**Background**
Indoor drone-racing clubs fly in sports halls, through small gates and close to spectators. Their pilots want a ready-built racing quadcopter flown through video goggles, with a ring round each propeller, that needs no bench work before its first heat. We are a specialist maker selling through dealers, who also carry out repairs. Pilots choose on weight and toughness. This is a premium product in its class, but cost still counts.

**Goals**
- 65 mm class, measured diagonally between motor axes.
- At most 17 g ready to fly, without the cell.
- Full thrust at least three times the take-off weight with an 8 g cell.
- Two minutes of racing on one 300 mAh cell.
- Fixed camera looking 25 to 40° upward, with the guards out of the middle of the picture.
- Hits on walls and gates at 3 m/s are routine: nothing breaks, and cell and camera stay in place.
- The cell changes by hand. A dealer can replace a propeller, motor or camera singly.

**Constraints**
- 2,000 a year.
- Overall height at most 40 mm, to suit the carrying cases.
- Cell, sold separately: one lithium cell, 3.8 V nominal and 4.35 V full, 300 to 350 mAh, up to 12 mm wide, 6.0 to 6.5 mm thick, about 65 mm long, with a BT2.0 plug (9 A, 15 A in bursts).
- Control electronics fix to the standard 26 × 26 mm hole pattern.
- Analog video on 5.8 GHz, 25 mW in races; control link on 2.4 GHz.
- Dry indoor use.
- Our shop does bench assembly, soldering and testing. Suppliers offer machining, sheet metal work, printing, plastic and rubber moulding, composite cutting, circuit boards and catalogue drone parts.

The designer's answer:

## What 25 g in the air asks for

At the limit the craft takes off at 17 + 8 = 25 g. Three times that is 75 g of thrust, or 19 g a rotor.

For a 3 m/s hit I assume 5 mm of give: 3² / (2 × 0.005) = 900 m/s². The whole craft then pushes on a guard with about 22 N, the 8 g cell pulls with 7.2 N and the 1.3 g camera and antenna with 1.2 N.

## Four rings round a 26 mm square

A 65 mm diagonal puts the rotor axes 46 mm apart. Set square to the craft, a board hole would lie 14.1 mm from a rotor axis, inside the guard. Turned 45°, each hole lies 18.4 mm from the middle and 23.5 mm from the nearest axes, in the gap between two rings.

| Choice | Taken | Alternative, and why it loses |
|---|---|---|
| Propeller | 31 mm, three blades | 40 mm: with the same guard section the lip reaches 22.8 mm radius, 0.7 mm from a post's centre, so the post has no room |
| Structure | guards, posts and cell bay in one moulding | carbon plate with separate guards: four 32.5 × 6 × 1 mm arms alone weigh 1.2 g, and every guard needs a joint |
| Cell bay | sprung | rigid, sized for 6.5 mm: a 6.0 mm cell has 0.5 mm of play |
| Electronics | one board, receiver taped below | separate video board: 20 × 20 × 0.8 mm of laminate adds 0.6 g before its parts |
| Video antenna | film round the camera | upright whip: stands out where gates catch it |

The cell lies underneath, the board between the rings and the camera above.

## Rotor drive

I take a bought 0702 brushless outrunner of 30,000 rpm/V, driving its propeller directly. A brushed motor needs simpler electronics, but its brushes wear.

| Each rotor | Needed | Available |
|---|---|---|
| Thrust | 19 g | about 25 g |
| Torque | 0.76 mN m | 1.0 rated, 1.6 peak |
| Current | 2.4 A | 3.2 A at full throttle, 5 A controller |
| Propeller grip | 1.6 N mm | 11 N mm |

- **Thrust:** 1.0 mN m at 70,000 rpm is 7.3 W. If 40% of it reaches the air, (2 × 1.2 × 0.000745 × 2.9²)^⅓ = 0.25 N.
- **Torque needed:** 1.0 × 19 / 25, since thrust and torque both follow speed squared.
- **Current:** the motor gives 0.32 mN m/A.
- **Grip:** the 0.99 mm bore holds the top 2 mm of the 1 mm shaft with about 22 N, at 0.5 mm radius.

Two bronze bushes guide the shaft. A washer and collar under the base take the 0.25 N of upward thrust. Three M1.4 × 3 screws pass the 1.6 mm seat and engage 1.4 mm of thread.

## One moulding that opens up and down

The frame is black PP, which bends far before it breaks and is light. The same volume in PC would weigh a third more. At 2,000 a year I expect a mould to pay, and moulded struts have no layer lines to split along.

- **Guards:** the bore is 16.35 mm in radius against a 15.4 mm propeller, about 1 mm of tip gap. The wall is 0.85 mm and flares to a lip of 18.2 mm radius. Four struts, 0.85 to 1.15 mm thick, carry each motor seat.
- **Cell bay:** upper straps, lower hoops, spring leaf and side ledges are staggered in plan, so none lies above another. Two mould halves can therefore form the bay without slides.
- **Cell grip:** leaf and strap pads leave 5.6 mm, so a cell spreads them by 0.4 to 0.9 mm. At an estimated 7 N/mm they press it with 2.8 to 6.3 N. Lead-ins at the rear let the cell slide in by hand.

## Seeing over the guards

The lens centre sits 30.8 mm up and looks 33° upward. The front guards then lie more than 60° off the lens axis. At 20 mm height they would come to about 47°. The collar's top reaches 35 mm, within the 40 mm limit.

The mount is moulded in TPU. Its 8.6 mm collar stretches over the 9 mm lens head, so the camera pushes in without screws. Three legs stand on the front and side posts.

## Electronics and a curled antenna

The control board carries the processor, four motor controllers and the video transmitter. It uses three of the four standard holes and sits in silicone grommets; the front post carries only the camera mount. Hollowed rear edges clear the guard lips.

Each antenna arm is a quarter wave of 12.9 mm, shortened to 87% by film and holder: 11.2 mm. The film sticks round the lens holder, so no whip stands up; only the soldered lead projects, 0.9 mm above the film.

## Pieces and processes

| Piece | Material | Process and what it asks |
|---|---|---|
| Frame | PP | injection moulded; draft, cell bay members staggered in plan |
| Camera mount | TPU | injection moulded along the lens axis; screw holes widen both ways from a waist |
| Control board | FR4, 0.8 mm | etched multilayer, parts placed and reflowed |
| Grommet, 3 | silicone | press moulded; flanges small enough to strip out |
| Propellers | PC | bought; dealers can stock them |
| Motors, camera, receiver, antenna, plugs, screws | various | bought |

## Leads, assembly and repair

Three leads from each motor run inward under the guard and up through plated holes, soldered on top. Even four plugs as small as the camera's, which are too weak for 5 A, would add about 0.24 g, so I accept soldering. The two 22 AWG battery leads pass through the plug's small board, which takes their pull.

1. Set the motors on their seats and screw them from below.
2. Solder the battery and receiver leads to the board, tape the receiver under it, fit the grommets, lower the board over the posts while threading the motor leads, and solder.
3. Snap on the antenna plug and drive the rear screw.
4. Stick the film round the camera, push the camera into its mount, fit the mount with three screws and plug the camera in.
5. Press on the propellers with each shaft held from below, which keeps the 22 N off the motor's upper bush.

The set-up socket is reached from below with the cell out.

## Check against the brief

| Target | Verdict |
|---|---|
| 65 mm diagonal | met: 65 mm |
| 17 g without cell | 15.4 g estimated without the cell's stop and band and the longer lens collar, which must all fit in the 1.6 g left; first build to be weighed |
| Thrust three times weight | 100 / 25 = 4.0 estimated, with all of the 1.6 g used; to be tested |
| Two minutes of racing | to be tested; 80% of 300 mAh allows an average of 7.2 A, about half of full throttle |
| Camera angle and view | met: 33°, guards over 60° off axis |
| 3 m/s hits: frame, camera and propellers | to be tested with the rotors turning: 5 mm of give can close the 1 mm tip gap; if blades break, the guards must be stiffened or the gap widened |
| 3 m/s hits: cell stays | **missed**: friction on two faces gives about 2 × 0.3 × (2.8 to 6.3) = 1.7 to 3.8 N against 7.2 N. Before release the frame needs a stop ahead of the cell and a removable band that pulls it against the stop with at least 7.2 × 350 / 300 = 8.4 N, enough for a 350 mAh cell without counting on friction, or a racer can lose its cell close to spectators; hits on nose and tail must then prove it |
| Cell changed by hand | to be tested: insertion force, and taking the band off and putting it back |
| Single-part replacement | to be tested: pulling off a propeller puts about 22 N on the motor's retaining collar; a motor needs three joints resoldered, at the front with the camera mount off, and a new camera needs the antenna film moved across |
| 40 mm height | met: 35 mm |
| Cell size | met on nominal sizes: bay at least 12.1 mm wide, 6.6 mm high from hoops to pads; with only 0.1 mm to spare each way, the first mouldings must be gauged |
| BT2.0 rating | to be tested: 14 A at full throttle is allowed only in bursts; the firmware holds bursts to 15 A, since four motors speeding up could ask for 20 A |
| 26 × 26 mm pattern | met, with three holes used |
| Video and control links | to be tested, video at its 25 mW race setting; the antenna is curled through about 250° |
| Dry indoor use | met: motors and board are open and rely on it |
| No bench work before the first heat | not shown: firmware set-up and a test flight must still be added to the shop's steps |
| Cost | not costed; mould, board and bought parts must be priced for 2,000 a year before release |

The model still has neither the end stop nor the band, so a 3 m/s hit can shift the cell. A centred cell ends 32.5 mm from the middle, about 17 mm beyond the rails, where the frame has only a thin bridge high above it. In a nose hit the stop must carry about 17 N, 8.4 N from a 350 mAh cell and 8.4 N from the band. Still to be worked out are how that load reaches the rings without a slide in the mould, and where the band hooks on, clear of the battery leads. The lens stands 0.4 mm proud of its soft collar, and its glass is level with the barrel's rim, so a gate can strike it: before release the collar must be lengthened past the glass. The board has no cooling air on the table, so the firmware shuts the video down above 80 °C, but only while the motors are disarmed: in flight that would blind the pilot.

design.py (build123d, millimetres) builds the pieces and their assembly, and ends with product, the parts list, where each made piece names the folder of its shop programs. Its other words: bodies: what moves as one, the first standing still; joins: how the copies of a body hold; joints: a tree, each at 0 in the pose drawn; cables: drawn only; order: each copy with the way it comes from, and how far; show: about six seconds of the product at work; yearly: how many are made in a year; spec: the ratings, loads, sizes and flows of such a product; drives: what moves each axis; balances: it walks, flies, swims or balances. Part 1 of 2:

FILE: design.py
"""65 mm guarded FPV racing quadcopter, analog video. The nose points to -x, the left side to -y."""
import math

from build123d import *


UP = (Align.CENTER, Align.CENTER, Align.MIN)
DOWN = (Align.CENTER, Align.CENTER, Align.MAX)

# Layout
ARM = 23  # each rotor axis from the middle, along x and y
POST_SQUARE = 26  # standard 26 x 26 board pattern, turned 45 degrees
POST_R = POST_SQUARE / math.sqrt(2)
ROTORS = {  # side in x and y, sense seen from above, angle of the first blade at rest
    "front left": (-1, -1, 1, 6),
    "rear left": (1, -1, -1, 33),
    "rear right": (1, 1, 1, 20),
    "front right": (-1, 1, -1, 89),
}

# Frame: guard rings
RING_BORE_R = 16.35
RING_WALL = 0.85
RING_LIP_R = 18.2
RING_LOW = 12.2
RING_WAIST = 13.4  # the bell mouth flares from here
RING_TOP = 15.6
LIP_LAND = (15, 15.3)  # heights between which the lip is upright
LIP_FLAT = (17.5, 17.9)  # radii of the flat on top
# Frame: struts and motor seats, as on the rear right ring
SEAT_TOP = 3.4
SEAT_THICK = 1.6
SEAT_LOW = SEAT_TOP - SEAT_THICK
SEAT_LOBE_R = 1.6
SEAT_HOLE = 2.8  # clears the shaft's collar
SEAT_SCREW_HOLE = 1.5
SEAT_ANGLE = 27.5
STRUT_ANGLES = [SEAT_ANGLE + a for a in (-28.5, 30.5, 134.5, 225.5)]
STRUT_THICK = (0.85, 1.15)  # at the seat and under the ring
STRUT_FLARE = 0.7
STRUT_ROOT = (3, 9.5, 1.9)  # it widens into the seat: radii, and width at the inner one
STRUT_BACK = [(4.9, SEAT_TOP), (9, 4), (14, 6.6), (16.25, 11.2)]  # radius and height along the upper edge
STRUT_BELLY = [(9.5, 2.6), (14.6, 4.9), (17.15, 11)]  # and along the lower edge
# Frame: bridges between the rings
BRIDGE_THICK = 0.9
BRIDGE_TOP = 15.5
BRIDGE_FLARE = (3.4, 2)  # the end bridges widen into the rings: length, width
SIDE_BRIDGE = ((6.4, 28.45), 29.4)  # the end of its middle line, and its crown
END_BRIDGE_X = 25.15
NOSE_HALF = 4.5
NOSE_TIP_X = 30.2
NOSE_TIP_R = 0.9
NOSE_TOP = 15.3
NOSE_SLOPE = 26
NOSE_WALL = 0.9  # hollow from below
# Frame: board posts on their V-bars
BAR_THICK = 1
BAR_LOW = 10.9
BAR_TOP = 12.4
BAR_ANGLE = 56
BAR_LENGTH = 9.5
PAD_R = 2.6
GUSSET = [(18.4, 15.25), (18.7, BAR_TOP)]  # where a bar rises to the ring's lip
POST_D = 2.8  # at the top
POST_TAPER = 0.05
POST_PILOT = 1.1
POST_LEAD_IN = 0.3
POST_TOP = 15
FRONT_POST_TOP = 16
# Frame: cradle for one standard stick cell of 300 to 350 mAh
CELL_WIDE = 12
CELL_THICK = (6, 6.5)  # thinnest and thickest
CELL_GRIP = 0.4  # the thinnest cell spreads the leaf and the straps by so much
BAY_HALF = CELL_WIDE / 2
BAY_DRAFT = 2.5
CRADLE_WALL = 0.9
RAIL_LOW = 6.9
RAIL_TOP = 8.9
RAIL_KNEE = 13.4  # where a rail has risen to the bar
RAIL_END = 15.6
STRAP_X = 10
STRAP_WIDE = 2.4
STRAP_LOW = 7.8
STRAP_PAD = (6, 0.3)  # a round pad under the middle of each strap: radius, height
HOOP_X = 7.1
HOOP_WIDE = 2.2
HOOP_DRAFT = 3.5
LEAF_WIDE = 5.2
LEAF_ROOT = 1  # radius where it widens into a hoop
LEAF_PAD = 5  # length of its flat
LEAF_BEND = 4
LEAF_TOP = STRAP_LOW - STRAP_PAD[1] - CELL_THICK[0] + CELL_GRIP
LEDGE = (10, 3.9)  # length, and inner edge from the middle
LEAD_IN = (1.3, 0.6)  # long, high: on the rear edges of straps, ledges and the rear hoop

# Propeller: the standard 1.2 x 0.9 inch whoop propeller with three blades, for a 1 mm shaft
PROP_R = 15.4
PROP_PITCH = 22.9
BLADES = 3
HUB_D = 3.8
HUB_HIGH = 5
HUB_DRAFT = 1
HUB_BORE = 0.99  # grips the top 2 mm of the 1 mm shaft: about 22 N on or off, and 11 N mm
HUB_GUIDE = (1.03, 2.1)  # below that it slides: across, long
BLADE_EDGE = 0.22  # thickness of the trailing edge
BLADE_FOIL = [(0.04, 0.55), (0.15, 0.9), (0.35, 1), (0.7, 0.85)]  # share of the chord behind the nose, share of the thickness
BLADE_CAMBER = 0.05  # of the chord
BLADE_DROP = (0.2, 0.035)  # below the middle of the hub: on the axis, and for each mm of radius
BLADE_ROWS = [  # radius, width in plan, thickness
    (1.5, 1.6, 0.9), (3.5, 3.8, 0.7), (5.5, 5.4, 0.55), (7.5, 5.6, 0.5), (9.5, 5.2, 0.45), (11.5, 4.6, 0.4), (13.5, 3.9, 0.35), (15.5, 3.1, 0.3)]

# Motor 0702; heights from its mounting face
MOTOR_PCD = 6.6  # standard three-hole whoop motor face
MOTOR_SCREW = 1.4
MOTOR_SCREW_PITCH = 0.3
MOTOR_SCREW_LONG = 3  # one diameter of it in the base
BASE_LOBE_R = 1.2
BASE_WAIST = 2.55
BASE_THICK = 0.8
BASE_BOSS = 1.9
BASE_TAPPED = 1.5
BASE_BOARD_THICK = 0.5
TAB_END = 7.5
TAB_WIDE = 2.4
LEAD_SLEEVE = (4.6, 9, 0.3)  # from, to, wall
TUBE_D = 2.6
TUBE_TOP = 5.4
BUSH_D = 2
BUSH_LONG = 1
BUSH_PLAY = 0.03
STATOR_D = 7
STATOR_LOW = 3
STATOR_HIGH = 2
TEETH = 9
TOOTH_WIDE = 0.6
YOKE_D = 3.5
SHOE_THICK = 0.3
SLOT_MOUTH = 0.5
COIL_SPAN = (1.9, 3.05)
COIL_THICK = 0.35
AIR_GAP = 0.15
POLES = 12
MAGNET_ARC = 24
MAGNET_HIGH = 2.4
BELL_D = 8.8
BELL_WALL = 0.35  # carries the flux from magnet to magnet
BELL_LOW = 2.4
BELL_JOINT = 5.7
CAP_TOP = 6.6
CAP_THICK = 0.5
CAP_RIM_R = 3.6
CAP_SPIGOT = 0.45
CAP_BOSS_D = 2.4
PROP_SEAT = 8.2
SHAFT_D = 1
SHAFT_SPAN = (-0.9, 12.4)
WASHER = (2, 0.15)  # across, thick
RETAINER = (1.8, 0.6)  # across, thick
END_PLAY = 0.05

# Control board and its mounting
BOARD_LOW = 13.2
BOARD_THICK = 0.8
BOARD_TOP = BOARD_LOW + BOARD_THICK
BOARD_FRONT = -6.6
BOARD_FRONT_HALF = 12
BOARD_EAR_R = 2.8
BOARD_WAIST = 9.05  # x and y of the middle of each hollow rear edge
BOARD_HOLE = 3.5
BOARD_HOLES = [(POST_R, 0), (0, POST_R), (0, -POST_R)]
GROMMET_D = 4.4
GROMMET_BORE = 2.7  # stretched over its post
GROMMET_SQUEEZE = 0.2  # of each flange, once the screw is down on the post
POST_SCREW = 1.4
POST_SCREW_PITCH = 0.45
POST_SCREW_LONG = 4
POST_SCREW_FLANGE = 3.6
SIDE_SCREW_HEAD = 3.2
PROCESSOR_AT = (1.6, 0)  # under the board
PROCESSOR = (7, 0.6)  # UFQFPN-48
CAMERA_SOCKET_AT = (-4.2, -2.1)
CAMERA_SOCKET = (2.8, 4.6, 1.75)  # JST SUR, three poles, side entry
CAMERA_PITCH = 0.8
CAMERA_PLUG_GRIP = 0.04
ANTENNA_SOCKET_AT = (0.3, 13)
SETUP_SOCKET_AT = (14.2, 0)  # under the board, in the open gap between the rear strap and the rear post
SETUP_SOCKET = (2.9, 6, 4.25)  # JST SH, four poles, top entry, for the standard USB adapter lead
SETUP_PITCH = 1
MOTOR_PAD_X = 5.55  # plated holes, three for each motor, soldered on the board's top
MOTOR_PAD_ROWS = (5.9, 8.2, 10.5)
RECEIVER_PADS = [*((BOARD_FRONT + 1.3, y) for y in (1.6, 3, 4.4)), (BOARD_FRONT + 2.6, 7.05)]
BATTERY_PADS = [(10.8, -4.9), (8.4, -7)]  # plus, minus
RECEIVER = (11, 10, 0.8)
TAPE_THICK = 1

# Camera; depths are measured back from the front of the lens
LENS_AT = (-10.6, 0, 30.8)
CAMERA_TILT = 33
LENS_D = 9
LENS_HEAD_DEEP = 3.3
GLASS_D = 3.8
BARREL_D = 7  # M7 lens thread
BARREL_PITCH = 0.35
BARREL_DEEP = 7.8
HOLDER_D = 10.6
HOLDER_FOOT = 8
SENSOR_DEEP = 9.4
CAMERA_BOARD = (10, 0.8)
POTTING = [(0.4, 5, 3.8, 0.5), (0.4, 4.4, 3.8, 1), (0.6, 3, 2.8, 1.4), (0.7, 1.2, 2.2, 1.5)]  # over the leads' joints: x, y, width and thickness of each section
# Video antenna: a half-wave dipole printed in a self-adhesive film, which is stuck round the lens holder; angles run up from the right side
FILM_THICK = 0.3
FILM_SPAN = (LENS_HEAD_DEEP, 8.2)
FILM_ARC = (-65, 200)  # its right end is tucked in over the saddle
FILM_R = HOLDER_D / 2 + FILM_THICK / 2
QUARTER_WAVE = 12.9  # at 5.8 GHz, in air
SHORTENING = 0.87  # by the film and the holder
DIPOLE_ARC = math.degrees(QUARTER_WAVE * SHORTENING / FILM_R)  # each arm
DIPOLE_FOIL = (2, 0.1)  # wide, thick
FEED_ANGLE = 62
FEED_GAP = 12  # degrees between the arms
FEED_PAD = 14  # degrees
BRAID_START = 20
ANTENNA_D = 0.9
ANTENNA_R = HOLDER_D / 2 + FILM_THICK + ANTENNA_D / 2
ANTENNA_DEEP = 7.3
COLLAR_D = 11.4
COLLAR_SPAN = (0.4, LENS_HEAD_DEEP)
COLLAR_BORE = 8.6  # stretched over the lens
SADDLE_HALF = 6.4
SADDLE_SPAN = (5.2, 7.7)
SADDLE_DROP = (2.1, 6.9)  # its shoulders and its underside, below the lens axis
SHELF = (11, 1.3, 10.6)  # under the sensor board: width, thickness, depth of its end
FOOT_D = 5.6
FRONT_FOOT_D = 5.2
FOOT_THICK = 1
FOOT_HOLE = 1.6
FOOT_HEAD_PLAY = 0.4
FEET = [*(((0, y, POST_TOP), FOOT_D, SIDE_SCREW_HEAD) for y in (POST_R, -POST_R)), ((-POST_R, 0, FRONT_POST_TOP), FRONT_FOOT_D, POST_SCREW_FLANGE)]
FRONT_LEG_THICK = 1.8
FRONT_LEG = [(-12.5, 25.8), (-12.9, 22.4), (-15.7, 18.9), (-17.2, 16.9), (-17.2, 16.1), (-14.1, 16.1), (-8.9, 21.8), (-8.9, 24.4)]  # x and z round its side
SIDE_LEG = [((-6.4, 5.8, 23.1), 2.8, 4.6), ((-3.8, 11.2, 19.6), 2.6, 3), ((-1.7, 14.7, 17.1), 2.6, 2.3), ((-0.7, 16.9, 15.9), 3.4, 1.8)]  # middle, depth and height of each section

PLUG_AT = (40.6, -1.9, 0)
PLUG_TURN = -27
PLUG = (8.6, 6, 4)
PLUG_PIN_PITCH = 2.4
PLUG_PLATE = (0.8, 7.8)
BATTERY_LEAD = 1.5
THIN_LEAD = 0.6
LEAD_BEND = 2


def polar(r, degrees):
    return r * math.cos(math.radians(degrees)), r * math.sin(math.radians(degrees))


def flare(long, narrow, wide):
    """A trapezoid that widens along +x."""
    Polygon((0, -narrow / 2), (long, -wide / 2), (long, wide / 2), (0, narrow / 2), align=None)


def bowl_line():
    """The struts' upper edge and the ring's bell mouth, from the seat up to the top."""
    flat, ramp, knee, upright = STRUT_BACK
    Polyline((0, SEAT_TOP), flat, ramp)
    ThreePointArc(ramp, knee, upright)
    Polyline(upright, (RING_BORE_R, RING_LOW), (RING_BORE_R + 0.05, RING_WAIST))
    TangentArc((RING_BORE_R + 0.05, RING_WAIST), (LIP_FLAT[0], RING_TOP), tangent=(0.05, RING_WAIST - RING_LOW))


def guard():
    """The rear right guard round its rotor axis: ring, four struts and the motor seat."""
    outer = RING_BORE_R + RING_WALL
    with BuildPart() as kept:
        with Locations((0, 0, RING_LOW)):
            Cylinder(RING_LIP_R + 1, RING_TOP, align=UP)
        for angle in STRUT_ANGLES:
            low, high = (t / 2 for t in STRUT_THICK)
            with BuildSketch(Plane.YZ.rotated((0, 0, angle))):
                with BuildLine():
                    Polyline((0, SEAT_LOW - 1), (low - 0.02, SEAT_LOW - 1), (high, RING_LOW - STRUT_FLARE))
                    RadiusArc((high, RING_LOW - STRUT_FLARE), (high + STRUT_FLARE, RING_LOW), STRUT_FLARE * 1.2)
                    Line((high + STRUT_FLARE, RING_LOW), (0, RING_LOW))
                    mirror(about=Plane.YZ)
                make_face()
            extrude(amount=RING_LIP_R)
        with BuildSketch(Plane.XY.offset(SEAT_LOW - 1)):
            RegularPolygon(MOTOR_PCD / 2, 3, rotation=SEAT_ANGLE)
            offset(amount=SEAT_LOBE_R)
            inner, end, wide = STRUT_ROOT
            with Locations(*(Location(polar(end, angle), angle + 180) for angle in STRUT_ANGLES)):
                flare(end - inner, STRUT_THICK[0] - 0.1, wide)
        extrude(amount=SEAT_THICK + 2)
    with BuildPart() as duct:
        with BuildSketch(Plane.XZ):
            with BuildLine():
                bowl_line()
                Line((LIP_FLAT[0], RING_TOP), (LIP_FLAT[1], RING_TOP))
                TangentArc((LIP_FLAT[1], RING_TOP), (RING_LIP_R, LIP_LAND[1]), tangent=(1, 0))
                Line((RING_LIP_R, LIP_LAND[1]), (RING_LIP_R, LIP_LAND[0]))
                TangentArc((outer + 0.05, RING_WAIST - 0.4), (RING_LIP_R, LIP_LAND[0]), tangent=(0.06, 1))
                Polyline((outer + 0.05, RING_WAIST - 0.4), (outer, RING_LOW), STRUT_BELLY[2])
                ThreePointArc(*STRUT_BELLY)
                Polyline(STRUT_BELLY[0], (STRUT_BACK[0][0] + 0.4, SEAT_LOW), (0, SEAT_LOW), (0, SEAT_TOP))
            make_face()
        revolve(axis=Axis.Z)
        add(kept.part, mode=Mode.INTERSECT)
        Cylinder(SEAT_HOLE / 2, 2 * RING_LOW, mode=Mode.SUBTRACT)
        with PolarLocations(MOTOR_PCD / 2, 3, SEAT_ANGLE):
            Cylinder(SEAT_SCREW_HOLE / 2, 2 * RING_LOW, mode=Mode.SUBTRACT)
    return duct.part


def round_the_rotors(profile):
    """A profile of radii and heights, revolved about each rotor axis."""
    with BuildPart() as one:
        with BuildSketch(Plane.XZ):
            Polygon(*profile, align=None)
        revolve(axis=Axis.Z)
    with BuildPart() as four:
        with GridLocations(2 * ARM, 2 * ARM, 2, 2):
            add(one.part)
    return four.part


def nose(wall=0.0):
    """The pointed web on the rear bridge; with a wall, the hollow under it."""
    root = END_BRIDGE_X + BRIDGE_THICK / 2
    with BuildPart() as web:
        with BuildSketch(Plane.XY.offset(RING_LOW)) as plan:
            Polygon((END_BRIDGE_X - wall, -NOSE_HALF), (NOSE_TIP_X, 0), (END_BRIDGE_X - wall, NOSE_HALF), align=None)
            if wall:
                offset(amount=-wall, kind=Kind.INTERSECTION)
                split(bisect_by=Plane.YZ.offset(root))
            fillet(plan.vertices().sort_by(Axis.X)[-1], NOSE_TIP_R - wall / 2)
        extrude(amount=NOSE_TOP - RING_LOW, taper=1)
        split(bisect_by=Plane((root, 0, NOSE_TOP - wall - 0.1), z_dir=Vector(0, 0, 1).rotate(Axis.Y, NOSE_SLOPE)), keep=Keep.BOTTOM)
    return web.part


def v_bars():
    """Four V-shaped bars from ring to ring, each rising to the lips at its ends; front and rear, webs take the cradle's rails."""
    with BuildSketch(mode=Mode.PRIVATE) as vee:
        for side in (1, -1):
            with Locations(Location((POST_R, 0), side * (180 - BAR_ANGLE))), Locations((BAR_LENGTH / 2, -side * (PAD_R - BAR_THICK / 2))):
                Rectangle(BAR_LENGTH, BAR_THICK)
    with BuildPart() as below:
        Box(4 * ARM, 4 * ARM, BAR_TOP, align=UP)
        add(round_the_rotors([(0, BAR_LOW), (GUSSET[1][0], BAR_LOW), GUSSET[1], GUSSET[0], (0, GUSSET[0][1])]))
        add(round_the_rotors([(0, 0), (GUSSET[1][0], 0), (GUSSET[1][0], BAR_LOW), (RING_BORE_R + 0.6, RING_LOW + 0.1), (0, RING_LOW + 0.1)]), mode=Mode.SUBTRACT)
    with BuildPart() as bars:
        with BuildSketch(Plane.XY.offset(RING_TOP)):
            with PolarLocations(0, 4):
                add(vee.sketch)
            for sx, sy, _, _ in ROTORS.values():
                web = [(RAIL_KNEE - 0.3, BAY_HALF + 0.15), (RAIL_END + 1.3, BAY_HALF + 0.15), (RAIL_KNEE + 1.4, BAY_HALF + 3.4), (RAIL_KNEE - 0.3, BAY_HALF + 3.4)]
                Polygon(*[(sx * x, sy * y) for x, y in web][::sx * sy], align=None)
        extrude(amount=BAR_LOW - RING_TOP, taper=1)
        add(below.part, mode=Mode.INTERSECT)
    return bars.part


def guide(x, long, proud=0.0):
    """The section of a strap or ledge, with a ramp under its rear edge."""
    front, rear = x - long / 2, x + long / 2
    Polygon((front, STRAP_LOW - proud), (rear - LEAD_IN[0], STRAP_LOW - proud), (rear, STRAP_LOW + LEAD_IN[1]), (rear, RAIL_TOP), (front, RAIL_TOP), align=None)


def strap_pads():
    """The cell bears on the middle of each strap, so the straps spring with the leaf."""
    radius, proud = STRAP_PAD
    with BuildPart() as pads:
        with BuildSketch(Plane.XZ):
            for x in (STRAP_X, -STRAP_X):
                guide(x, STRAP_WIDE, proud)
        extrude(amount=BAY_HALF, both=True)
        with BuildSketch(Plane.YZ), Locations((0, STRAP_LOW - proud + radius)):
            Circle(radius)
        extrude(amount=ARM, both=True, mode=Mode.INTERSECT)
    return pads.part


def leaf_line(drop=0.0):
    """The leaf's upper face, from hoop to hoop, lowered by the drop."""
    rear = [(LEAF_PAD / 2, LEAF_TOP), (HOOP_X - HOOP_WIDE / 2, CRADLE_WALL), (HOOP_X - 0.2, CRADLE_WALL)]
    return [(x, z - drop) for x, z in (*((-x, z) for x, z in rear[::-1]), *rear)]


def leaf_windows():
    """The room on each side of the leaf, from hoop to hoop and up to the ledges."""
    with BuildPart() as windows:
        with BuildSketch(), GridLocations(0, LEAF_WIDE + BAY_HALF, 1, 2):
            RectangleRounded(2 * HOOP_X - HOOP_WIDE, BAY_HALF, LEAF_ROOT)
        extrude(amount=RAIL_TOP, taper=HOOP_DRAFT)
    return windows.part


def cradle():
    """Two leaning rails with straps and ledges above the cell and two hoops below it. The cell slides in from behind; the ledges keep its nose down
    while it flattens an arched leaf, which presses it up against the straps' pads. In a hard landing it sinks on to the hoops."""
    half, taper = HOOP_WIDE / 2, RAIL_LOW * math.tan(math.radians(HOOP_DRAFT))
    with BuildPart() as leaf:
        with BuildSketch(Plane.XZ):
            with BuildLine():
                top, under = (FilletPolyline(*leaf_line(drop), radius=LEAF_BEND) for drop in (0, CRADLE_WALL))
                for end in (0, 1):
                    Line(top @ end, under @ end)
            make_face()
        extrude(amount=LEAF_WIDE / 2 + LEAF_ROOT - 0.1, both=True)
        add(leaf_windows(), mode=Mode.SUBTRACT)
    with BuildPart() as tray:
        with BuildSketch(Plane.XZ):
            with BuildLine():
                Line((0, RAIL_TOP), (STRAP_X + STRAP_WIDE / 2, RAIL_TOP))
                TangentArc((STRAP_X + STRAP_WIDE / 2, RAIL_TOP), (RAIL_KNEE - 0.4, RAIL_TOP + 1.6), tangent=(1, 0))
                Polyline((RAIL_KNEE - 0.4, RAIL_TOP + 1.6), (RAIL_KNEE - 0.2, BAR_TOP), (RAIL_END, BAR_TOP), (RAIL_END - 0.4, BAR_LOW))
                TangentArc((STRAP_X + STRAP_WIDE / 2, RAIL_LOW), (RAIL_END - 0.4, BAR_LOW), tangent=(1, 0))
                Polyline((STRAP_X + STRAP_WIDE / 2, RAIL_LOW), (HOOP_X + half + taper, RAIL_LOW), (HOOP_X + half, 0), (HOOP_X - half, 0),
                         (HOOP_X - half - taper, RAIL_LOW), (0, RAIL_LOW))
                mirror(about=Plane.YZ)
            make_face()
        extrude(amount=ARM, both=True)
        lean = RING_TOP * math.tan(math.radians(BAY_DRAFT))
        with BuildSketch(Plane.YZ) as section:
            side = BAY_HALF + CRADLE_WALL
            Polygon((-side, 0), (side, 0), (side + lean, RING_TOP), (-side - lean, RING_TOP), align=None)
            fillet(section.vertices().group_by(Axis.Y)[0], 1.2)
            add(bay(), mode=Mode.SUBTRACT)
        extrude(amount=ARM, both=True, mode=Mode.INTERSECT)
        with BuildSketch(Plane.XZ):
            for x in (STRAP_X, -STRAP_X):
                guide(x, STRAP_WIDE)
        extrude(amount=side, both=True)
        for way in (1, -1):
            with BuildSketch(Plane.XZ.offset(way * LEDGE[1])):
                guide(0, LEDGE[0])
            extrude(amount=way * (side - LEDGE[1]))
        add([leaf.part, strap_pads()])
        with BuildSketch(Plane.XZ), Locations((HOOP_X + half, CRADLE_WALL)):
            long, high = LEAD_IN
            Polygon((-long, 0), (long, -2 * high), (long, 0), align=None)
        extrude(amount=BAY_HALF - 0.4, both=True, mode=Mode.SUBTRACT)
    return tray.part


def bay():
    """The section of the room between the cradle's rails; it is upright along the rails, which both halves of the mould pass."""
    slope = math.tan(math.radians(BAY_DRAFT))
    right = [(BAY_HALF + leaned * slope, z) for leaned, z in ((CRADLE_WALL, CRADLE_WALL), (RAIL_LOW, RAIL_LOW), (RAIL_LOW, RING_TOP))]
    with BuildSketch(mode=Mode.PRIVATE) as room:
        Polygon(*right, *((-y, z) for y, z in right[::-1]), align=None)
        fillet(room.vertices().group_by(Axis.Y)[0], 0.4)
    return room.sketch


def make_frame():
    one, tip, hollow, bars, tray = guard(), nose(), nose(NOSE_WALL), v_bars(), cradle()
    mid = RING_BORE_R + RING_WALL / 2
    bores = round_the_rotors([(0, 0), (mid, 0), (mid, RING_WAIST), (LIP_FLAT[1], LIP_LAND[1]), (LIP_FLAT[1], RING_TOP), (0, RING_TOP)])
    with BuildPart() as frame:
        with BuildSketch(Plane.XY.offset(RING_LOW)):
            (x, y), crown = SIDE_BRIDGE
            for side in (1, -1):
                SlotArc(Edge.make_three_point_arc((-x, side * y), (0, side * crown), (x, side * y)), BRIDGE_THICK)
            with Locations((END_BRIDGE_X, 0), (-END_BRIDGE_X, 0)):
                Rectangle(BRIDGE_THICK, 2 * (ARM - RING_BORE_R))
                with PolarLocations(ARM - RING_BORE_R - BRIDGE_FLARE[0], 2, 90):
                    flare(BRIDGE_FLARE[0], BRIDGE_THICK, BRIDGE_FLARE[1])
        extrude(amount=BRIDGE_TOP - RING_LOW, taper=0.5)
        with PolarLocations(0, 2):
            add(tip)
            add(hollow, mode=Mode.SUBTRACT)
        add(bars)
        add(tray)
        add(bores, mode=Mode.SUBTRACT)
        with Locations((0, 0, BAR_TOP)), PolarLocations(POST_R, 4):
            Cylinder(PAD_R, BAR_TOP - BAR_LOW, align=DOWN)
        with Locations((POST_R - GROMMET_D / 2, 0, BAR_TOP)):  # a flat on the rear pad lets the set-up socket float with the board
            Box(PAD_R, 2 * PAD_R, BAR_TOP - BAR_LOW, align=(Align.MAX, Align.CENTER, Align.MAX), mode=Mode.SUBTRACT)
        for (x, y), top in [*((at, POST_TOP) for at in BOARD_HOLES), ((-POST_R, 0), FRONT_POST_TOP)]:
            with Locations((x, y, BAR_TOP)):
                Cone(POST_D / 2 + POST_TAPER, POST_D / 2, top - BAR_TOP, align=UP)
                Cylinder(POST_PILOT / 2, RING_TOP, mode=Mode.SUBTRACT)
            with Locations((x, y, top)):
                Cone(POST_PILOT / 2, POST_SCREW / 2, POST_LEAD_IN, align=DOWN, mode=Mode.SUBTRACT)
        right = Pos(ARM, ARM) * one
        right = [right, right.mirror(Plane.YZ)]
        add([*right, *(g.mirror(Plane.XZ) for g in right)])
    return frame.part


def helicoid(x, y):
    """Height of the blade's chord surface above the middle of the hub."""
    return PROP_PITCH * math.atan2(y, x) / math.tau - BLADE_DROP[0] - BLADE_DROP[1] * math.hypot(x, y)


def on_blade(radius, wide, share, above=0.0):
    """A point of a section, above its cambered middle line and a share of the chord behind the nose, which is at +y."""
    tail, nose_tip = (Vector(y, helicoid(radius, y)) for y in (-wide / 2, wide / 2))
    chord = tail - nose_tip
    return nose_tip + chord * share + chord.normalized().rotate(Axis.Z, -90) * (4 * share * (1 - share) * BLADE_CAMBER * chord.length + above)


def blade_section(radius, wide, thick):
    """A thin aerofoil: a round nose, thickest at a third of the chord, and tapering to the trailing edge."""
    stations = [*((share, part * thick) for share, part in BLADE_FOIL), (1, BLADE_EDGE)]
    back, belly = ([on_blade(radius, wide, share, side * t / 2) for share, t in stations] for side in (1, -1))
    steps = [math.sqrt(share) for share, _ in stations]
    with BuildSketch(Plane.YZ.offset(radius), mode=Mode.PRIVATE) as foil:
        with BuildLine():
            add(Edge.make_spline([*belly[::-1], on_blade(radius, wide, 0), *back], parameters=[*(-s for s in steps[::-1]), 0, *steps]))
            ThreePointArc(back[-1], on_blade(radius, wide, 1.015), belly[-1])
        make_face()
    return foil.sketch


def propeller(sense):
    """The origin is the middle of the hub; sense 1 lifts when it turns anticlockwise."""
    sections = [blade_section(*row) for row in BLADE_ROWS]
    with BuildPart() as blade:
        loft(sections)
        with BuildSketch() as plan:
            Circle(PROP_R)
        extrude(amount=HUB_HIGH, both=True, mode=Mode.INTERSECT)
        if sense < 0:
            mirror(about=Plane.XZ, mode=Mode.REPLACE)
    with BuildPart() as prop:
        with BuildSketch():
            Circle(HUB_D / 2 + HUB_HIGH / 2 * math.tan(math.radians(HUB_DRAFT)))
        extrude(amount=HUB_HIGH / 2, both=True, taper=HUB_DRAFT)
        with PolarLocations(0, BLADES):
            add(blade.part)
        Cylinder(HUB_BORE / 2, HUB_HIGH, mode=Mode.SUBTRACT)
        across, long = HUB_GUIDE
        with Locations((0, 0, -HUB_HIGH / 2)):
            Cylinder(across / 2, long, align=UP, mode=Mode.SUBTRACT)
            Cone(across / 2 + 0.3, across / 2, 0.3, align=UP, mode=Mode.SUBTRACT)  # lead-in
    return prop.part


def make_propeller_ccw():
    return propeller(1)


def make_propeller_cw():
    return propeller(-1)


# The motor's leads leave along +x, between two of its three lobes.
MOTOR_HOLES = [polar(MOTOR_PCD / 2, a) for a in (60, 180, 300)]


def motor_foot():
    with BuildSketch(mode=Mode.PRIVATE) as foot:
        with BuildLine():
            for a, centre, following in zip((60, 180, 300), MOTOR_HOLES, MOTOR_HOLES[1:] + MOTOR_HOLES[:1]):
                ear = [Vector(centre) + polar(BASE_LOBE_R, a + turn) for turn in (-72, 0, 72)]
                ThreePointArc(*ear)
                ThreePointArc(ear[2], polar(BASE_WAIST, a + 60), Vector(following) + polar(BASE_LOBE_R, a + 48))
        make_face()
    return foot.sketch


def make_motor_base():
    with BuildPart() as base:
        extrude(motor_foot(), BASE_THICK)
        Cylinder(TUBE_D / 2, TUBE_TOP, align=UP)
        Cylinder(YOKE_D / 2, STATOR_LOW, align=UP)
        with Locations(*MOTOR_HOLES):
            Cylinder(BASE_BOSS / 2, BASE_TAPPED, align=UP)
            Cylinder(MOTOR_SCREW / 2, 2 * TUBE_TOP, mode=Mode.SUBTRACT)
        Cylinder(BUSH_D / 2 - 0.2, 2 * TUBE_TOP, mode=Mode.SUBTRACT)
        with Locations((0, 0, 0), (0, 0, TUBE_TOP - BUSH_LONG)):
            Cylinder(BUSH_D / 2, BUSH_LONG, align=UP, mode=Mode.SUBTRACT)
    return base.part


def make_motor_board():
    with BuildPart() as board:
        with BuildSketch(Plane.XY.offset(BASE_THICK)):
            add(motor_foot())
            Rectangle(TAB_END, TAB_WIDE, align=(Align.MIN, Align.CENTER))
            Circle(YOKE_D / 2, mode=Mode.SUBTRACT)
            with Locations(*MOTOR_HOLES):
                Circle(BASE_BOSS / 2, mode=Mode.SUBTRACT)
        extrude(amount=BASE_BOARD_THICK)
    return board.part


def make_motor_lead_sleeve():
    start, end, wall = LEAD_SLEEVE
    level = Plane.YZ.offset(start).shift_origin((start, 0, BASE_THICK + BASE_BOARD_THICK / 2))
    with BuildPart() as sleeve:
        with BuildSketch(level):
            RectangleRounded(TAB_WIDE + 2 * wall, THIN_LEAD + 2 * wall + 0.1, 0.5)
        extrude(amount=end - start)
        with BuildSketch(level):
            Rectangle(TAB_WIDE, BASE_BOARD_THICK)
        extrude(amount=end - start, mode=Mode.SUBTRACT)
        with BuildSketch(level.offset(TAB_END - start)):
            Rectangle(TAB_WIDE, THIN_LEAD + 0.1)
        extrude(amount=end - TAB_END, mode=Mode.SUBTRACT)
    return sleeve.part


def make_motor_stator():
    with BuildPart() as stack:
        with BuildSketch(Plane.XY.offset(STATOR_LOW)):
            Circle(STATOR_D / 2)
            Circle(STATOR_D / 2 - SHOE_THICK, mode=Mode.SUBTRACT)
            with PolarLocations(STATOR_D / 2, TEETH, 180 / TEETH):
                Rectangle(4 * SHOE_THICK, SLOT_MOUTH, mode=Mode.SUBTRACT)
            with PolarLocations(0, TEETH):
                Rectangle(STATOR_D / 2 - SHOE_THICK / 2, TOOTH_WIDE, align=(Align.MIN, Align.CENTER))
            Circle(YOKE_D / 2)
            Circle(TUBE_D / 2, mode=Mode.SUBTRACT)
        extrude(amount=STATOR_HIGH)
    return stack.part


def make_motor_winding():
    """Nine coils, and the crossing wires that link them under the stack."""
    inner, outer = COIL_SPAN
    with BuildPart() as coil:
        with BuildSketch(Plane.YZ.offset(inner)), Locations((0, STATOR_LOW + STATOR_HIGH / 2)):
            RectangleRounded(TOOTH_WIDE + 2 * COIL_THICK, STATOR_HIGH + 2 * COIL_THICK, COIL_THICK)
            Rectangle(TOOTH_WIDE, STATOR_HIGH, mode=Mode.SUBTRACT)
        extrude(amount=outer - inner)
    with BuildPart() as winding:
        with PolarLocations(0, TEETH):
            add(coil.part)
        with BuildSketch(Plane.XY.offset(STATOR_LOW - COIL_THICK / 2)):
            Circle(inner + 0.6)
            Circle(inner + 0.2, mode=Mode.SUBTRACT)
        extrude(amount=-COIL_THICK)
    return winding.part


def ring(outside, inside, high, low=0.0):
    with BuildPart() as part:
        with BuildSketch(Plane.XY.offset(low)):
            Circle(outside / 2)
            Circle(inside / 2, mode=Mode.SUBTRACT)
        extrude(amount=high)
    return part.part


def make_motor_bush():
    return ring(BUSH_D, SHAFT_D + BUSH_PLAY, BUSH_LONG)


def make_motor_rotor_ring():
    return ring(BELL_D, BELL_D - 2 * BELL_WALL, BELL_JOINT - BELL_LOW, BELL_LOW)


def make_motor_washer():
    return ring(WASHER[0], SHAFT_D, WASHER[1], -END_PLAY - WASHER[1])


def make_motor_collar():
    return ring(RETAINER[0], SHAFT_D, RETAINER[1], -END_PLAY - WASHER[1] - RETAINER[1])


def make_motor_magnet():
    inner = STATOR_D / 2 + AIR_GAP
    with BuildPart() as magnet:
        with BuildSketch(Plane.XZ), Locations((inner, STATOR_LOW + STATOR_HIGH / 2)):
            Rectangle(BELL_D / 2 - BELL_WALL - inner, MAGNET_HIGH, align=(Align.MIN, Align.CENTER))
        revolve(axis=Axis.Z, revolution_arc=MAGNET_ARC)
    return magnet.part


def make_motor_bell_cap():
    """Three forked spokes leave three large and three small windows."""
    r, boss, under = BELL_D / 2, CAP_BOSS_D / 2, CAP_TOP - CAP_THICK
    with BuildPart() as cap:
        with BuildSketch(Plane.XZ) as half:
            Polygon((SHAFT_D / 2, TUBE_TOP), (BUSH_D / 2 - 0.1, TUBE_TOP), (boss, under), (CAP_RIM_R + 0.2, under), (CAP_RIM_R + 0.2, BELL_JOINT - CAP_SPIGOT),
                    (r - BELL_WALL, BELL_JOINT - CAP_SPIGOT), (r - BELL_WALL, BELL_JOINT), (r, BELL_JOINT), (r, CAP_TOP), (boss + 0.3, CAP_TOP),
                    (boss, CAP_TOP + 0.3), (boss, PROP_SEAT), (SHAFT_D / 2, PROP_SEAT), align=None)
            fillet(half.vertices().group_by(Axis.Y)[-3].sort_by(Axis.X)[-1], 0.5)
        revolve(axis=Axis.Z)
        with BuildSketch(Plane.XY.offset(BELL_JOINT)) as windows:
            Circle(CAP_RIM_R)
            Circle(boss + 0.35, mode=Mode.SUBTRACT)
            for spoke in (0, 120, 240):
                with Locations(Location(polar(boss, spoke), spoke)), PolarLocations(0, 2, -30, 120):
                    Rectangle(r, 0.4, align=(Align.MIN, Align.CENTER), mode=Mode.SUBTRACT)
            fillet(windows.vertices(), 0.3)
        extrude(amount=CAP_TOP - BELL_JOINT, mode=Mode.SUBTRACT)
    return cap.part


def make_motor_shaft():
    low, high = SHAFT_SPAN
    with BuildPart() as shaft:
        with Locations((0, 0, low)):
            Cylinder(SHAFT_D / 2, high - low, align=UP)
        chamfer(shaft.edges().filter_by(GeomType.CIRCLE), 0.1)
    return shaft.part


def screw(thread, long, head, high, flange=0.0):
    """Pan head with a cross recess, on a flange if one is given; the origin is under the head."""
    with BuildPart() as part:
        Cylinder(head / 2, high, align=UP)
        fillet(part.edges().group_by(Axis.Z)[-1], high * 0.5)
        if flange:
            Cylinder(flange / 2, 0.3, align=UP)
        with BuildSketch(Plane.XY.offset(high)):
            Rectangle(head * 0.6, 0.35)
            Rectangle(0.35, head * 0.6)
        extrude(amount=-high * 0.6, mode=Mode.SUBTRACT)
        Cylinder(thread / 2, long, align=DOWN)
        chamfer(part.edges().group_by(Axis.Z)[0], 0.15)
    return part.part


def make_motor_screw():
    return screw(MOTOR_SCREW, MOTOR_SCREW_LONG, 2.5, 0.6)


def make_post_screw():
    return screw(POST_SCREW, POST_SCREW_LONG, 2.6, 0.9, POST_SCREW_FLANGE)


def make_side_screw():
    return screw(POST_SCREW, POST_SCREW_LONG, SIDE_SCREW_HEAD, 0.5)


def board_outline():
    """A diamond with its front corner cut off, and rear edges hollowed to clear the guards."""
    ear = lambda centre, degrees: Vector(centre) + polar(BOARD_EAR_R, degrees)
    rear, right = BOARD_HOLES[:2]
    with BuildSketch(mode=Mode.PRIVATE) as outline:
        with BuildLine():
            ThreePointArc(ear(rear, 0), ear(rear, 32), ear(rear, 64))
            ThreePointArc(ear(rear, 64), (BOARD_WAIST, BOARD_WAIST), ear(right, 26))
            ThreePointArc(ear(right, 26), ear(right, 90), ear(right, 154))
            RadiusArc(ear(right, 154), (BOARD_FRONT, BOARD_FRONT_HALF), 40)
            Line((BOARD_FRONT, BOARD_FRONT_HALF), (BOARD_FRONT, 0))
            mirror(about=Plane.XZ)
        make_face()
    return outline.sketch


def make_control_board():
    with BuildPart() as board:
        extrude(board_outline(), BOARD_THICK, dir=(0, 0, 1))
        with Locations(*BOARD_HOLES):
            Cylinder(BOARD_HOLE / 2, BOARD_THICK, align=UP, mode=Mode.SUBTRACT)
    return board.part


def make_grommet():
    """At its free size; the origin is on the frame's pad."""
    low, high = BOARD_LOW - BAR_TOP, BOARD_TOP - BAR_TOP
    with BuildPart() as grommet:
        with BuildSketch(Plane.XZ) as half:
            with Locations((GROMMET_BORE / 2, -GROMMET_SQUEEZE)):
                Rectangle((GROMMET_D - GROMMET_BORE) / 2, POST_TOP - BAR_TOP + 2 * GROMMET_SQUEEZE, align=(Align.MIN, Align.MIN))
            fillet(half.vertices().group_by(Axis.X)[-1], 0.35)
            with Locations((BOARD_HOLE / 2, low)):
                Rectangle(GROMMET_D, high - low, align=(Align.MIN, Align.MIN), mode=Mode.SUBTRACT)
        revolve(axis=Axis.Z)
    return grommet.part


def make_processor():
    side, high = PROCESSOR
    with BuildPart() as chip:
        Box(side, side, high, align=DOWN)
    return chip.part


def make_receiver_tape():
    with BuildPart() as tape:
        Box(PROCESSOR[0], PROCESSOR[0], TAPE_THICK, align=DOWN)
    return tape.part


def make_receiver():
    """Its bare side lies on the tape; the controller, the radio, its crystal and the ceramic antenna hang below."""
    long, wide, thick = RECEIVER
    with BuildPart() as unit:
        with BuildSketch():
            RectangleRounded(long, wide, 0.8)
        extrude(amount=-thick)
        for x, y, size, high in ((-1.2, 2.1, 5, 0.9), (2.6, -2.5, 4, 0.9), (-1.4, -2.8, 2, 0.6), (3.6, 2.6, 2, 0.8)):
            with Locations((x, y, -thick)):
                Box(size, size, high, align=DOWN)
    return unit.part


def make_camera_socket():
    """The mouth faces -x; the three contacts' tails lie on the board behind it."""
    long, wide, high = CAMERA_SOCKET
    with BuildPart() as socket:
        Box(long, wide, high, align=UP)
        with Locations((-long / 2, 0, high / 2)):
            Box(2 * (long - 0.8), wide - 1, high - 0.6, mode=Mode.SUBTRACT)
        with Locations((long / 2, 0, 0)), GridLocations(0, CAMERA_PITCH, 1, 3):
            Box(0.6, 0.25, 0.9, align=UP)
    return socket.part


def make_camera_plug():
    long, wide, high = CAMERA_SOCKET
    with BuildPart() as plug:
        with Locations((-long / 2, 0, high / 2)):
            Box(long - 0.8, wide - 1 + CAMERA_PLUG_GRIP, high - 0.6, align=(Align.MIN, Align.CENTER, Align.CENTER))
            Box(1, wide - 0.4, high - 0.2, align=(Align.MAX, Align.CENTER, Align.CENTER))
        with BuildSketch(Plane.YZ.offset(-long / 2 - 1)), Locations((0, high / 2)), GridLocations(CAMERA_PITCH, 0, 3, 1):
            Rectangle(THIN_LEAD + 0.05, THIN_LEAD + 0.05)
        extrude(amount=1.5, mode=Mode.SUBTRACT)
    return plug.part


def make_setup_socket():
    """The mouth faces down; the four contacts' tails lie on the board in front of it."""
    long, wide, high = SETUP_SOCKET
    with BuildPart() as socket:
        Box(long, wide, high, align=DOWN)
        with Locations((0, 0, -high)):
            Box(long - 1, wide - 1, high - 1.2, align=UP, mode=Mode.SUBTRACT)
        with GridLocations(0, SETUP_PITCH, 1, 4):
            with Locations((-0.3, 0, 0)):
                Box(0.5, 0.2, high - 1, align=DOWN)  # off the middle, which keys the plug
            with Locations((-long / 2, 0, 0)):
                Box(1.4, 0.2, 0.3, align=DOWN)
    return socket.part


def make_antenna_socket():
    """U.FL receptacle."""
    with BuildPart() as socket:
        Box(2.6, 2.6, 0.35, align=UP)
        Cylinder(1, 1.25, align=UP)
    return socket.part


def make_antenna_plug():
    """U.FL plug; the lead leaves along +x."""
    with BuildPart() as plug:
        with Locations((0, 0, 0.35)):
            Cylinder(1.3, 1.55, align=UP)
        fillet(plug.edges().group_by(Axis.Z)[-1], 0.3)
        with Locations((0, 0, 1.35)):
            Box(3, 1.3, 1, align=(Align.MIN, Align.CENTER, Align.CENTER))
        Cylinder(1, 1.25, align=UP, mode=Mode.SUBTRACT)
    return plug.part


# Camera pieces: z runs back from the front of the lens, x to the right side, y up.
CAMERA = Plane(LENS_AT, x_dir=(0, 1, 0), z_dir=Vector(1, 0, 0).rotate(Axis.Y, CAMERA_TILT))


def make_camera_lens_barrel():
    r, glass = LENS_D / 2, GLASS_D / 2
    with BuildPart() as barrel:
        with BuildSketch(Plane.XZ):
            rings = [(glass + 0.4 * k + run, 0.5 - 0.15 * k) for k in range(4) for run in (0, 0.3)]
            Polygon(*rings, (r - 0.9, 0.25), (r - 0.7, 0), (r - 0.3, 0), (r, 0.3), (r, LENS_HEAD_DEEP),
                    (BARREL_D / 2, LENS_HEAD_DEEP), (BARREL_D / 2, BARREL_DEEP), (glass, BARREL_DEEP), align=None)
        revolve(axis=Axis.Z)
    return barrel.part


def make_camera_lens():
    with BuildPart() as lens:
        with BuildSketch(Plane.XZ):
            with BuildLine():
                TangentArc((0, 0), (GLASS_D / 2, 0.5), tangent=(1, 0))
                Polyline((GLASS_D / 2, 0.5), (GLASS_D / 2, 1.5), (0, 1.5), (0, 0))
            make_face()
        revolve(axis=Axis.Z)
    return lens.part


def make_camera_lens_holder():
    with BuildPart() as holder:
        with Locations((0, 0, LENS_HEAD_DEEP)):
            Cylinder(HOLDER_D / 2, BARREL_DEEP - LENS_HEAD_DEEP, align=UP)
            Box(HOLDER_FOOT, HOLDER_FOOT - 1.2, SENSOR_DEEP - LENS_HEAD_DEEP, align=UP)
            Cylinder(BARREL_D / 2, BARREL_DEEP - LENS_HEAD_DEEP, align=UP, mode=Mode.SUBTRACT)
        with Locations((0, 0, BARREL_DEEP)):
            Box(HOLDER_FOOT - 1.6, HOLDER_FOOT - 2.8, SENSOR_DEEP - BARREL_DEEP, align=UP, mode=Mode.SUBTRACT)
    return holder.part


def make_camera_board():
    side, thick = CAMERA_BOARD
    with BuildPart() as board:
        with BuildSketch(Plane.XY.offset(SENSOR_DEEP)):
            RectangleRounded(side, side, 0.6)
        extrude(amount=thick)
        with Locations((0, 0, SENSOR_DEEP)):
            Box(4.4, 3.8, 0.7, align=DOWN)  # image sensor
        with Locations((-3.3, 4.4, SENSOR_DEEP)):
            Box(1.6, 0.8, 0.8, align=DOWN)  # capacitor
        for x, y, wide, high, deep in ((3.4, 1.4, 2.5, 2, 0.7), (-2.9, 2.2, 2, 2, 0.7), (-2.4, -2.2, 3, 2, 0.6), (2.4, -2.6, 1.6, 0.8, 0.7)):
            with Locations((x, y, SENSOR_DEEP + thick)):
                Box(wide, high, deep, align=UP)
    return board.part


def make_camera_potting():
    """A bead of resin that takes the pull of the three leads."""
    back = SENSOR_DEEP + CAMERA_BOARD[1]
    with BuildPart() as bead:
        for x, y, wide, thick in POTTING:
            with BuildSketch(Plane.XZ.offset(-y)), Locations((x, back)):
                RectangleRounded(wide, 2 * thick, 0.6 * thick)
        loft()
        split(bisect_by=Plane.XY.offset(back))
    return bead.part


def band(radius, depth, thick, wide, start, arc, corner=0.0):
    """A strip bent round the lens axis."""
    with BuildPart() as strip:
        with BuildSketch(Plane.XZ.rotated((0, 0, start))) as section, Locations((radius, depth)):
            Rectangle(thick, wide)
            if corner:
                fillet(section.vertices(), corner)
        revolve(axis=Axis.Z, revolution_arc=arc)
    return strip.part


def make_antenna_arm():
    """One half of the dipole, with its solder pad; the feed is on +x and the middle of the film at z = 0."""
    wide, thick = DIPOLE_FOIL
    with BuildPart() as arm:
        add(band(FILM_R, 0, thick, wide, FEED_GAP / 2, DIPOLE_ARC))
        add(band(FILM_R, 0, thick, FILM_SPAN[1] - FILM_SPAN[0] - 0.4, FEED_GAP / 2, FEED_PAD))
    return arm.part


DIPOLE = [Pos(0, 0, sum(FILM_SPAN) / 2) * Rot(0, 0, FEED_ANGLE) * Rot(flip, 0, 0) for flip in (0, 180)]


def feed_joint(start, arc, pad):
    """Solder over the coaxial lead, which reaches down through the film's cover to one arm's pad."""
    cover = (FILM_THICK - DIPOLE_FOIL[1]) / 2
    with BuildPart() as joint:
        add(band(ANTENNA_R, ANTENNA_DEEP, ANTENNA_D, 1.4, start, arc, 0.35))
        add(band(FILM_R + DIPOLE_FOIL[1] / 2 + cover, ANTENNA_DEEP, 2 * cover, 0.6, pad + 1, FEED_PAD - 2))
    return joint.part


def make_antenna_braid():
    end = FEED_ANGLE - FEED_GAP / 2
    return feed_joint(BRAID_START, end - BRAID_START, end - FEED_PAD)


def make_antenna_tip():
    """The lead's core, on the other arm."""
    start = FEED_ANGLE + FEED_GAP / 2
    return feed_joint(start, FEED_PAD, start)


def make_antenna_insulation():
    """Round the core, across the gap between the arms."""
    return band(ANTENNA_R, ANTENNA_DEEP, 0.6, 0.6, FEED_ANGLE - FEED_GAP / 2, FEED_GAP, 0.25)


def make_antenna_film():
    (front, back), (start, end) = FILM_SPAN, FILM_ARC
    inside = [*(place * make_antenna_arm() for place in DIPOLE), make_antenna_braid(), make_antenna_tip()]
    with BuildPart() as film:
        add(band(FILM_R, (front + back) / 2, FILM_THICK, back - front, start, end - start))
        add(inside, mode=Mode.SUBTRACT)
    return film.part


def foot_hole():
    """Round at its waist, which locates the screw; under the head it opens forward, and on the post backward, the way the mould opens."""
    run = FOOT_THICK / 2 / math.tan(math.radians(CAMERA_TILT))
    with BuildPart() as hole:
        for way in (-1, 0, 1):
            with BuildSketch(Plane.XY.offset((1 + way) * FOOT_THICK / 2)), Locations((-way * run / 2, 0)):
                SlotOverall(FOOT_HOLE + 0.05 + abs(way) * run, FOOT_HOLE)
        loft(ruled=True)
    return hole.part

def make_camera_mount():
    """Collar, saddle, two long legs to the side posts and a short one to the front post; the origin is the frame's."""
    front, back = COLLAR_SPAN
    shoulder, underside = SADDLE_DROP
    hole = foot_hole()
    with BuildPart() as leg:
        for centre, deep, high in SIDE_LEG:
            with BuildSketch(Plane(centre, x_dir=CAMERA.z_dir, z_dir=(0, -1, 0))):
                RectangleRounded(deep, high, 0.85)
        loft()
        split(bisect_by=Plane.XY.offset(POST_TOP + 0.1))
    with BuildPart() as front_leg:
        with BuildSketch(Plane.XZ) as side:
            Polygon(*FRONT_LEG, align=None)
            fillet(side.vertices().sort_by_distance(FRONT_LEG[1])[0], 3)
        extrude(amount=FRONT_LEG_THICK / 2, both=True)
        fillet(front_leg.edges().filter_by(Plane.XZ), 0.4)
    with BuildPart() as mount:
        with BuildSketch(CAMERA.offset(front)):
            Circle(COLLAR_D / 2)
        extrude(amount=back - front)
        fillet(mount.faces().sort_by(Axis(CAMERA.origin, CAMERA.z_dir))[0].edges(), 0.7)
        for deep, half, drop, corner in ((front + 0.8, 3.6, 4.2, 1), (back - 0.2, SADDLE_HALF - 0.9, underside - 1.2, 1.6), (SADDLE_SPAN[0], SADDLE_HALF, underside, 0.8)):
            with BuildSketch(CAMERA.offset(deep)), Locations((0, -(shoulder + drop) / 2)):
                RectangleRounded(2 * half, drop - shoulder, corner)
        loft(ruled=True)
        extrude(mount.faces().sort_by(Axis(CAMERA.origin, CAMERA.z_dir))[-1], SADDLE_SPAN[1] - SADDLE_SPAN[0])
        with BuildSketch(CAMERA.offset(SADDLE_SPAN[0])), Locations((0, SHELF[1] / 2 - underside)):
            RectangleRounded(*SHELF[:2], 0.5)
        extrude(amount=SHELF[2] - SADDLE_SPAN[0])
        add([leg.part, leg.part.mirror(Plane.XZ), front_leg.part])
        for at, across, head in FEET:
            with BuildPart(mode=Mode.PRIVATE) as foot:
                Cylinder(across / 2, FOOT_THICK, align=UP)
                fillet(foot.edges().group_by(Axis.Z)[-1], 0.4)
            with Locations(at):
                add(foot.part)
                add(hole, mode=Mode.SUBTRACT)
            with Locations(Vector(at) + (0, 0, FOOT_THICK)):
                Cylinder((head + FOOT_HEAD_PLAY) / 2, 3, align=UP, mode=Mode.SUBTRACT)
        with BuildSketch(CAMERA):
            Circle(COLLAR_BORE / 2)
        extrude(amount=back, mode=Mode.SUBTRACT)
        with BuildSketch(CAMERA.offset(back)):
            Circle(COLLAR_D / 2 + 0.1)
        extrude(amount=SENSOR_DEEP, mode=Mode.SUBTRACT)
    return mount.part


# Battery plug pieces: the mouth faces -x, the origin is on the floor under the plate.
def make_plug_housing():
    long, wide, high = PLUG
    with BuildPart() as housing:
        with BuildSketch(Plane.YZ) as section:
            Rectangle(wide, high, align=(Align.CENTER, Align.MIN))
            fillet(section.vertices().group_by(Axis.Y)[0], 0.6)
            fillet(section.vertices().group_by(Axis.Y)[-1], 1.6)  # keys the poles
        extrude(amount=-long)
        with BuildSketch(Plane.YZ.offset(-long)):
            offset(section.sketch_local, -0.5)
        extrude(amount=long - 3, mode=Mode.SUBTRACT)
        with BuildSketch(Plane.YZ), Locations((0, high / 2)), GridLocations(PLUG_PIN_PITCH, 0, 2, 1):
            Circle(0.5)
        extrude(amount=-long, mode=Mode.SUBTRACT)
    return housing.part


def make_plug_plate():
    thick, tall = PLUG_PLATE
    with BuildPart() as plate:
        with BuildSketch(Plane.YZ):
            RectangleRounded(PLUG[1], tall, 0.4, align=(Align.CENTER, Align.MIN))
            with Locations((0, PLUG[2] / 2)), GridLocations(PLUG_PIN_PITCH, 0, 2, 1):
                Circle(0.5, mode=Mode.SUBTRACT)
            with Locations((0, tall - 2)), GridLocations(PLUG_PIN_PITCH, 0, 2, 1):
                Circle(BATTERY_LEAD / 2 + 0.15, mode=Mode.SUBTRACT)
        extrude(amount=thick)
    return plate.part


def make_plug_pin():
    """Along x, with its solder joint behind the plate."""
    with BuildPart() as pin:
        with BuildSketch():
            with BuildLine():
                Polyline((PLUG_PLATE[0], 1), (PLUG_PLATE[0], 0.5), (-PLUG[0] + 1.8, 0.5), (-PLUG[0] + 1.3, 0.2), (-PLUG[0] + 1.3, 0), (PLUG_PLATE[0] + 1.4, 0))
                TangentArc((PLUG_PLATE[0] + 1.4, 0), (PLUG_PLATE[0], 1), tangent=(-0.2, 1))
            make_face()
        revolve(axis=Axis.X)
    return pin.part


def motor_place(name):
    """On its seat, with the leads toward the middle."""
    sx, sy = ROTORS[name][:2]
    x, y = polar(1, SEAT_ANGLE + 180)
    return Location((sx * ARM, sy * ARM, SEAT_TOP), math.degrees(math.atan2(sy * y, sx * x)))


def rotor_place(name):
    sx, sy, _, angle = ROTORS[name]
    return Location((sx * ARM, sy * ARM, SEAT_TOP), angle)


MOTORS = [motor_place(name) for name in ROTORS]
BELLS = [rotor_place(name) for name in ROTORS]
HUBS = [place * Pos(0, 0, PROP_SEAT + HUB_HIGH / 2) for place in BELLS]
ON_BOARD = Pos(0, 0, BOARD_TOP)
UNDER_PROCESSOR = Pos(*PROCESSOR_AT, BOARD_LOW - PROCESSOR[1])
ANTENNA_PLUG = ON_BOARD * Location(ANTENNA_SOCKET_AT, -40)
BATTERY_PLUG = Location(PLUG_AT, PLUG_TURN)

if __name__ == "__main__":
    base, base_board, lead_sleeve = make_motor_base(), make_motor_board(), make_motor_lead_sleeve()
    stator, winding, bush = make_motor_stator(), make_motor_winding(), make_motor_bush()
    bell_cap, rotor_ring, magnet = make_motor_bell_cap(), make_motor_rotor_ring(), make_motor_magnet()
    shaft, washer, collar = make_motor_shaft(), make_motor_washer(), make_motor_collar()
    ccw, cw, grommet, antenna_arm = make_propeller_ccw(), make_propeller_cw(), make_grommet(), make_antenna_arm()
    motor_screw, post_screw, side_screw, plug_pin = make_motor_screw(), make_post_screw(), make_side_screw(), make_plug_pin()
    assembly = Compound(children=[
        Location() * make_frame(),  # Frame-1
        *[place * base for place in MOTORS],  # Motor base
        *[place * base_board for place in MOTORS],  # Motor board
        *[place * lead_sleeve for place in MOTORS],  # Motor lead sleeve
        *[place * stator for place in MOTORS],  # Motor stator
        *[place * winding for place in MOTORS],  # Motor winding
        *[place * Pos(0, 0, z) * bush for place in MOTORS for z in (0, TUBE_TOP - BUSH_LONG)],  # Motor bush
        *[place * bell_cap for place in BELLS],  # Motor bell cap
        *[place * rotor_ring for place in BELLS],  # Motor rotor ring
        *[place * Rot(0, 0, k * 360 / POLES) * magnet for place in BELLS for k in range(POLES)],  # Motor magnet
        *[place * shaft for place in BELLS],  # Motor shaft
        *[place * washer for place in BELLS],  # Motor washer
        *[place * collar for place in BELLS],  # Motor collar
        *[place * Pos(*at, -SEAT_THICK) * Rot(180, 0, 0) * motor_screw for place in MOTORS for at in MOTOR_HOLES],  # Motor screw
        *[place * ccw for place in HUBS[0::2]],  # Propeller CCW
        *[place * cw for place in HUBS[1::2]],  # Propeller CW
        Pos(0, 0, BOARD_LOW) * make_control_board(),  # Control board-1
        *[Pos(*at, BAR_TOP) * grommet for at in BOARD_HOLES],  # Grommet
        Pos(*PROCESSOR_AT, BOARD_LOW) * make_processor(),  # Processor-1
        UNDER_PROCESSOR * make_receiver_tape(),  # Receiver tape-1
        UNDER_PROCESSOR * Pos(0, 0, -TAPE_THICK) * make_receiver(),  # Receiver-1
        ON_BOARD * Pos(CAMERA_SOCKET_AT) * make_camera_socket(),  # Camera socket-1
        ON_BOARD * Pos(CAMERA_SOCKET_AT) * make_camera_plug(),  # Camera plug-1
        Pos(*SETUP_SOCKET_AT, BOARD_LOW) * make_setup_socket(),  # Set-up socket-1
        ON_BOARD * Pos(ANTENNA_SOCKET_AT) * make_antenna_socket(),  # Antenna socket-1
        ANTENNA_PLUG * make_antenna_plug(),  # Antenna plug-1
        Location() * make_camera_mount(),  # Camera mount-1
        CAMERA.location * make_camera_lens_barrel(),  # Camera lens barrel-1
        CAMERA.location * make_camera_lens(),  # Camera lens-1
        CAMERA.location * make_camera_lens_holder(),  # Camera lens holder-1
        CAMERA.location * make_camera_board(),  # Camera board-1
        CAMERA.location * make_camera_potting(),  # Camera potting-1
        CAMERA.location * make_antenna_film(),  # Antenna film-1
        *[CAMERA.location * place * antenna_arm for place in DIPOLE],  # Antenna arm
        CAMERA.location * make_antenna_braid(),  # Antenna braid-1
        CAMERA.location * make_antenna_insulation(),  # Antenna insulation-1
        CAMERA.location * make_antenna_tip(),  # Antenna tip-1
        Pos(POST_R, 0, POST_TOP) * post_screw,  # Post screw-1
        Pos(-POST_R, 0, FRONT_POST_TOP + FOOT_THICK) * post_screw,  # Post screw-2
        *[Pos(0, y, POST_TOP + FOOT_THICK) * side_screw for y in (POST_R, -POST_R)],  # Side screw
        BATTERY_PLUG * make_plug_housing(),  # Battery plug-1
        BATTERY_PLUG * make_plug_plate(),  # Battery plug plate-1
        *[BATTERY_PLUG * Pos(0, side * PLUG_PIN_PITCH / 2, PLUG[2] / 2) * plug_pin for side in (1, -1)],  # Battery plug pin
    ])

MOTOR = "brushless outrunner motor 0702, 30000 KV, shaft 1, 4.35 V 5 A"
PROPELLER = "three-blade propeller 1.2 x 0.9 inch (31 mm), push-on for a 1 mm shaft"
FPV_CAMERA = "analog FPV camera 10 x 10, 5 V 0.5 W, with M7 lens and leads"
PIGTAIL = "BT2.0 battery plug with right-angle board and 22 AWG leads"
ANTENNA = "5.8 GHz flexible printed dipole antenna, self-adhesive, with coaxial lead and U.FL plug"
MAGENTA = "#b0287c paint"
TEAL = "#17c4c9 plastic"
RED, YELLOW, WHITE, BLUE, BLACK = (f"{colour} plastic" for colour in ("#d8382c", "#e6d63c", "#f0eee8", "#5b8fd9", "black"))


def bought(name, material, finish, grams, **more):
    return {"bought": name, "material": material, "finish": finish, "grams": grams, **more}


def male(d, pitch, long):
    return [{"male": True, "d": d, "pitch": pitch, "from": [0, 0, 0], "to": [0, 0, -long]}]


def lens_thread(is_male):
    return [{"male": is_male, "d": BARREL_D, "pitch": BARREL_PITCH, "from": [0, 0, LENS_HEAD_DEEP], "to": [0, 0, BARREL_DEEP]}]


def copies(name, count, first=1):
    return [f"{name}-{k}" for k in range(first, first + count)]


def propeller_copy(k):
    return f"Propeller {'CW' if k % 2 else 'CCW'}-{k // 2 + 1}"


def fixed_part(k):
    return [*(f"Motor {name}-{k + 1}" for name in ("base", "board", "lead sleeve", "stator", "winding")), *copies("Motor bush", 2, 2 * k + 1)]


def turning_part(k):
    return [*(f"Motor {name}-{k + 1}" for name in ("bell cap", "rotor ring", "shaft", "washer", "collar")), *copies("Motor magnet", POLES, POLES * k + 1)]


def at(place, *point):
    return (place * Pos(*point)).position
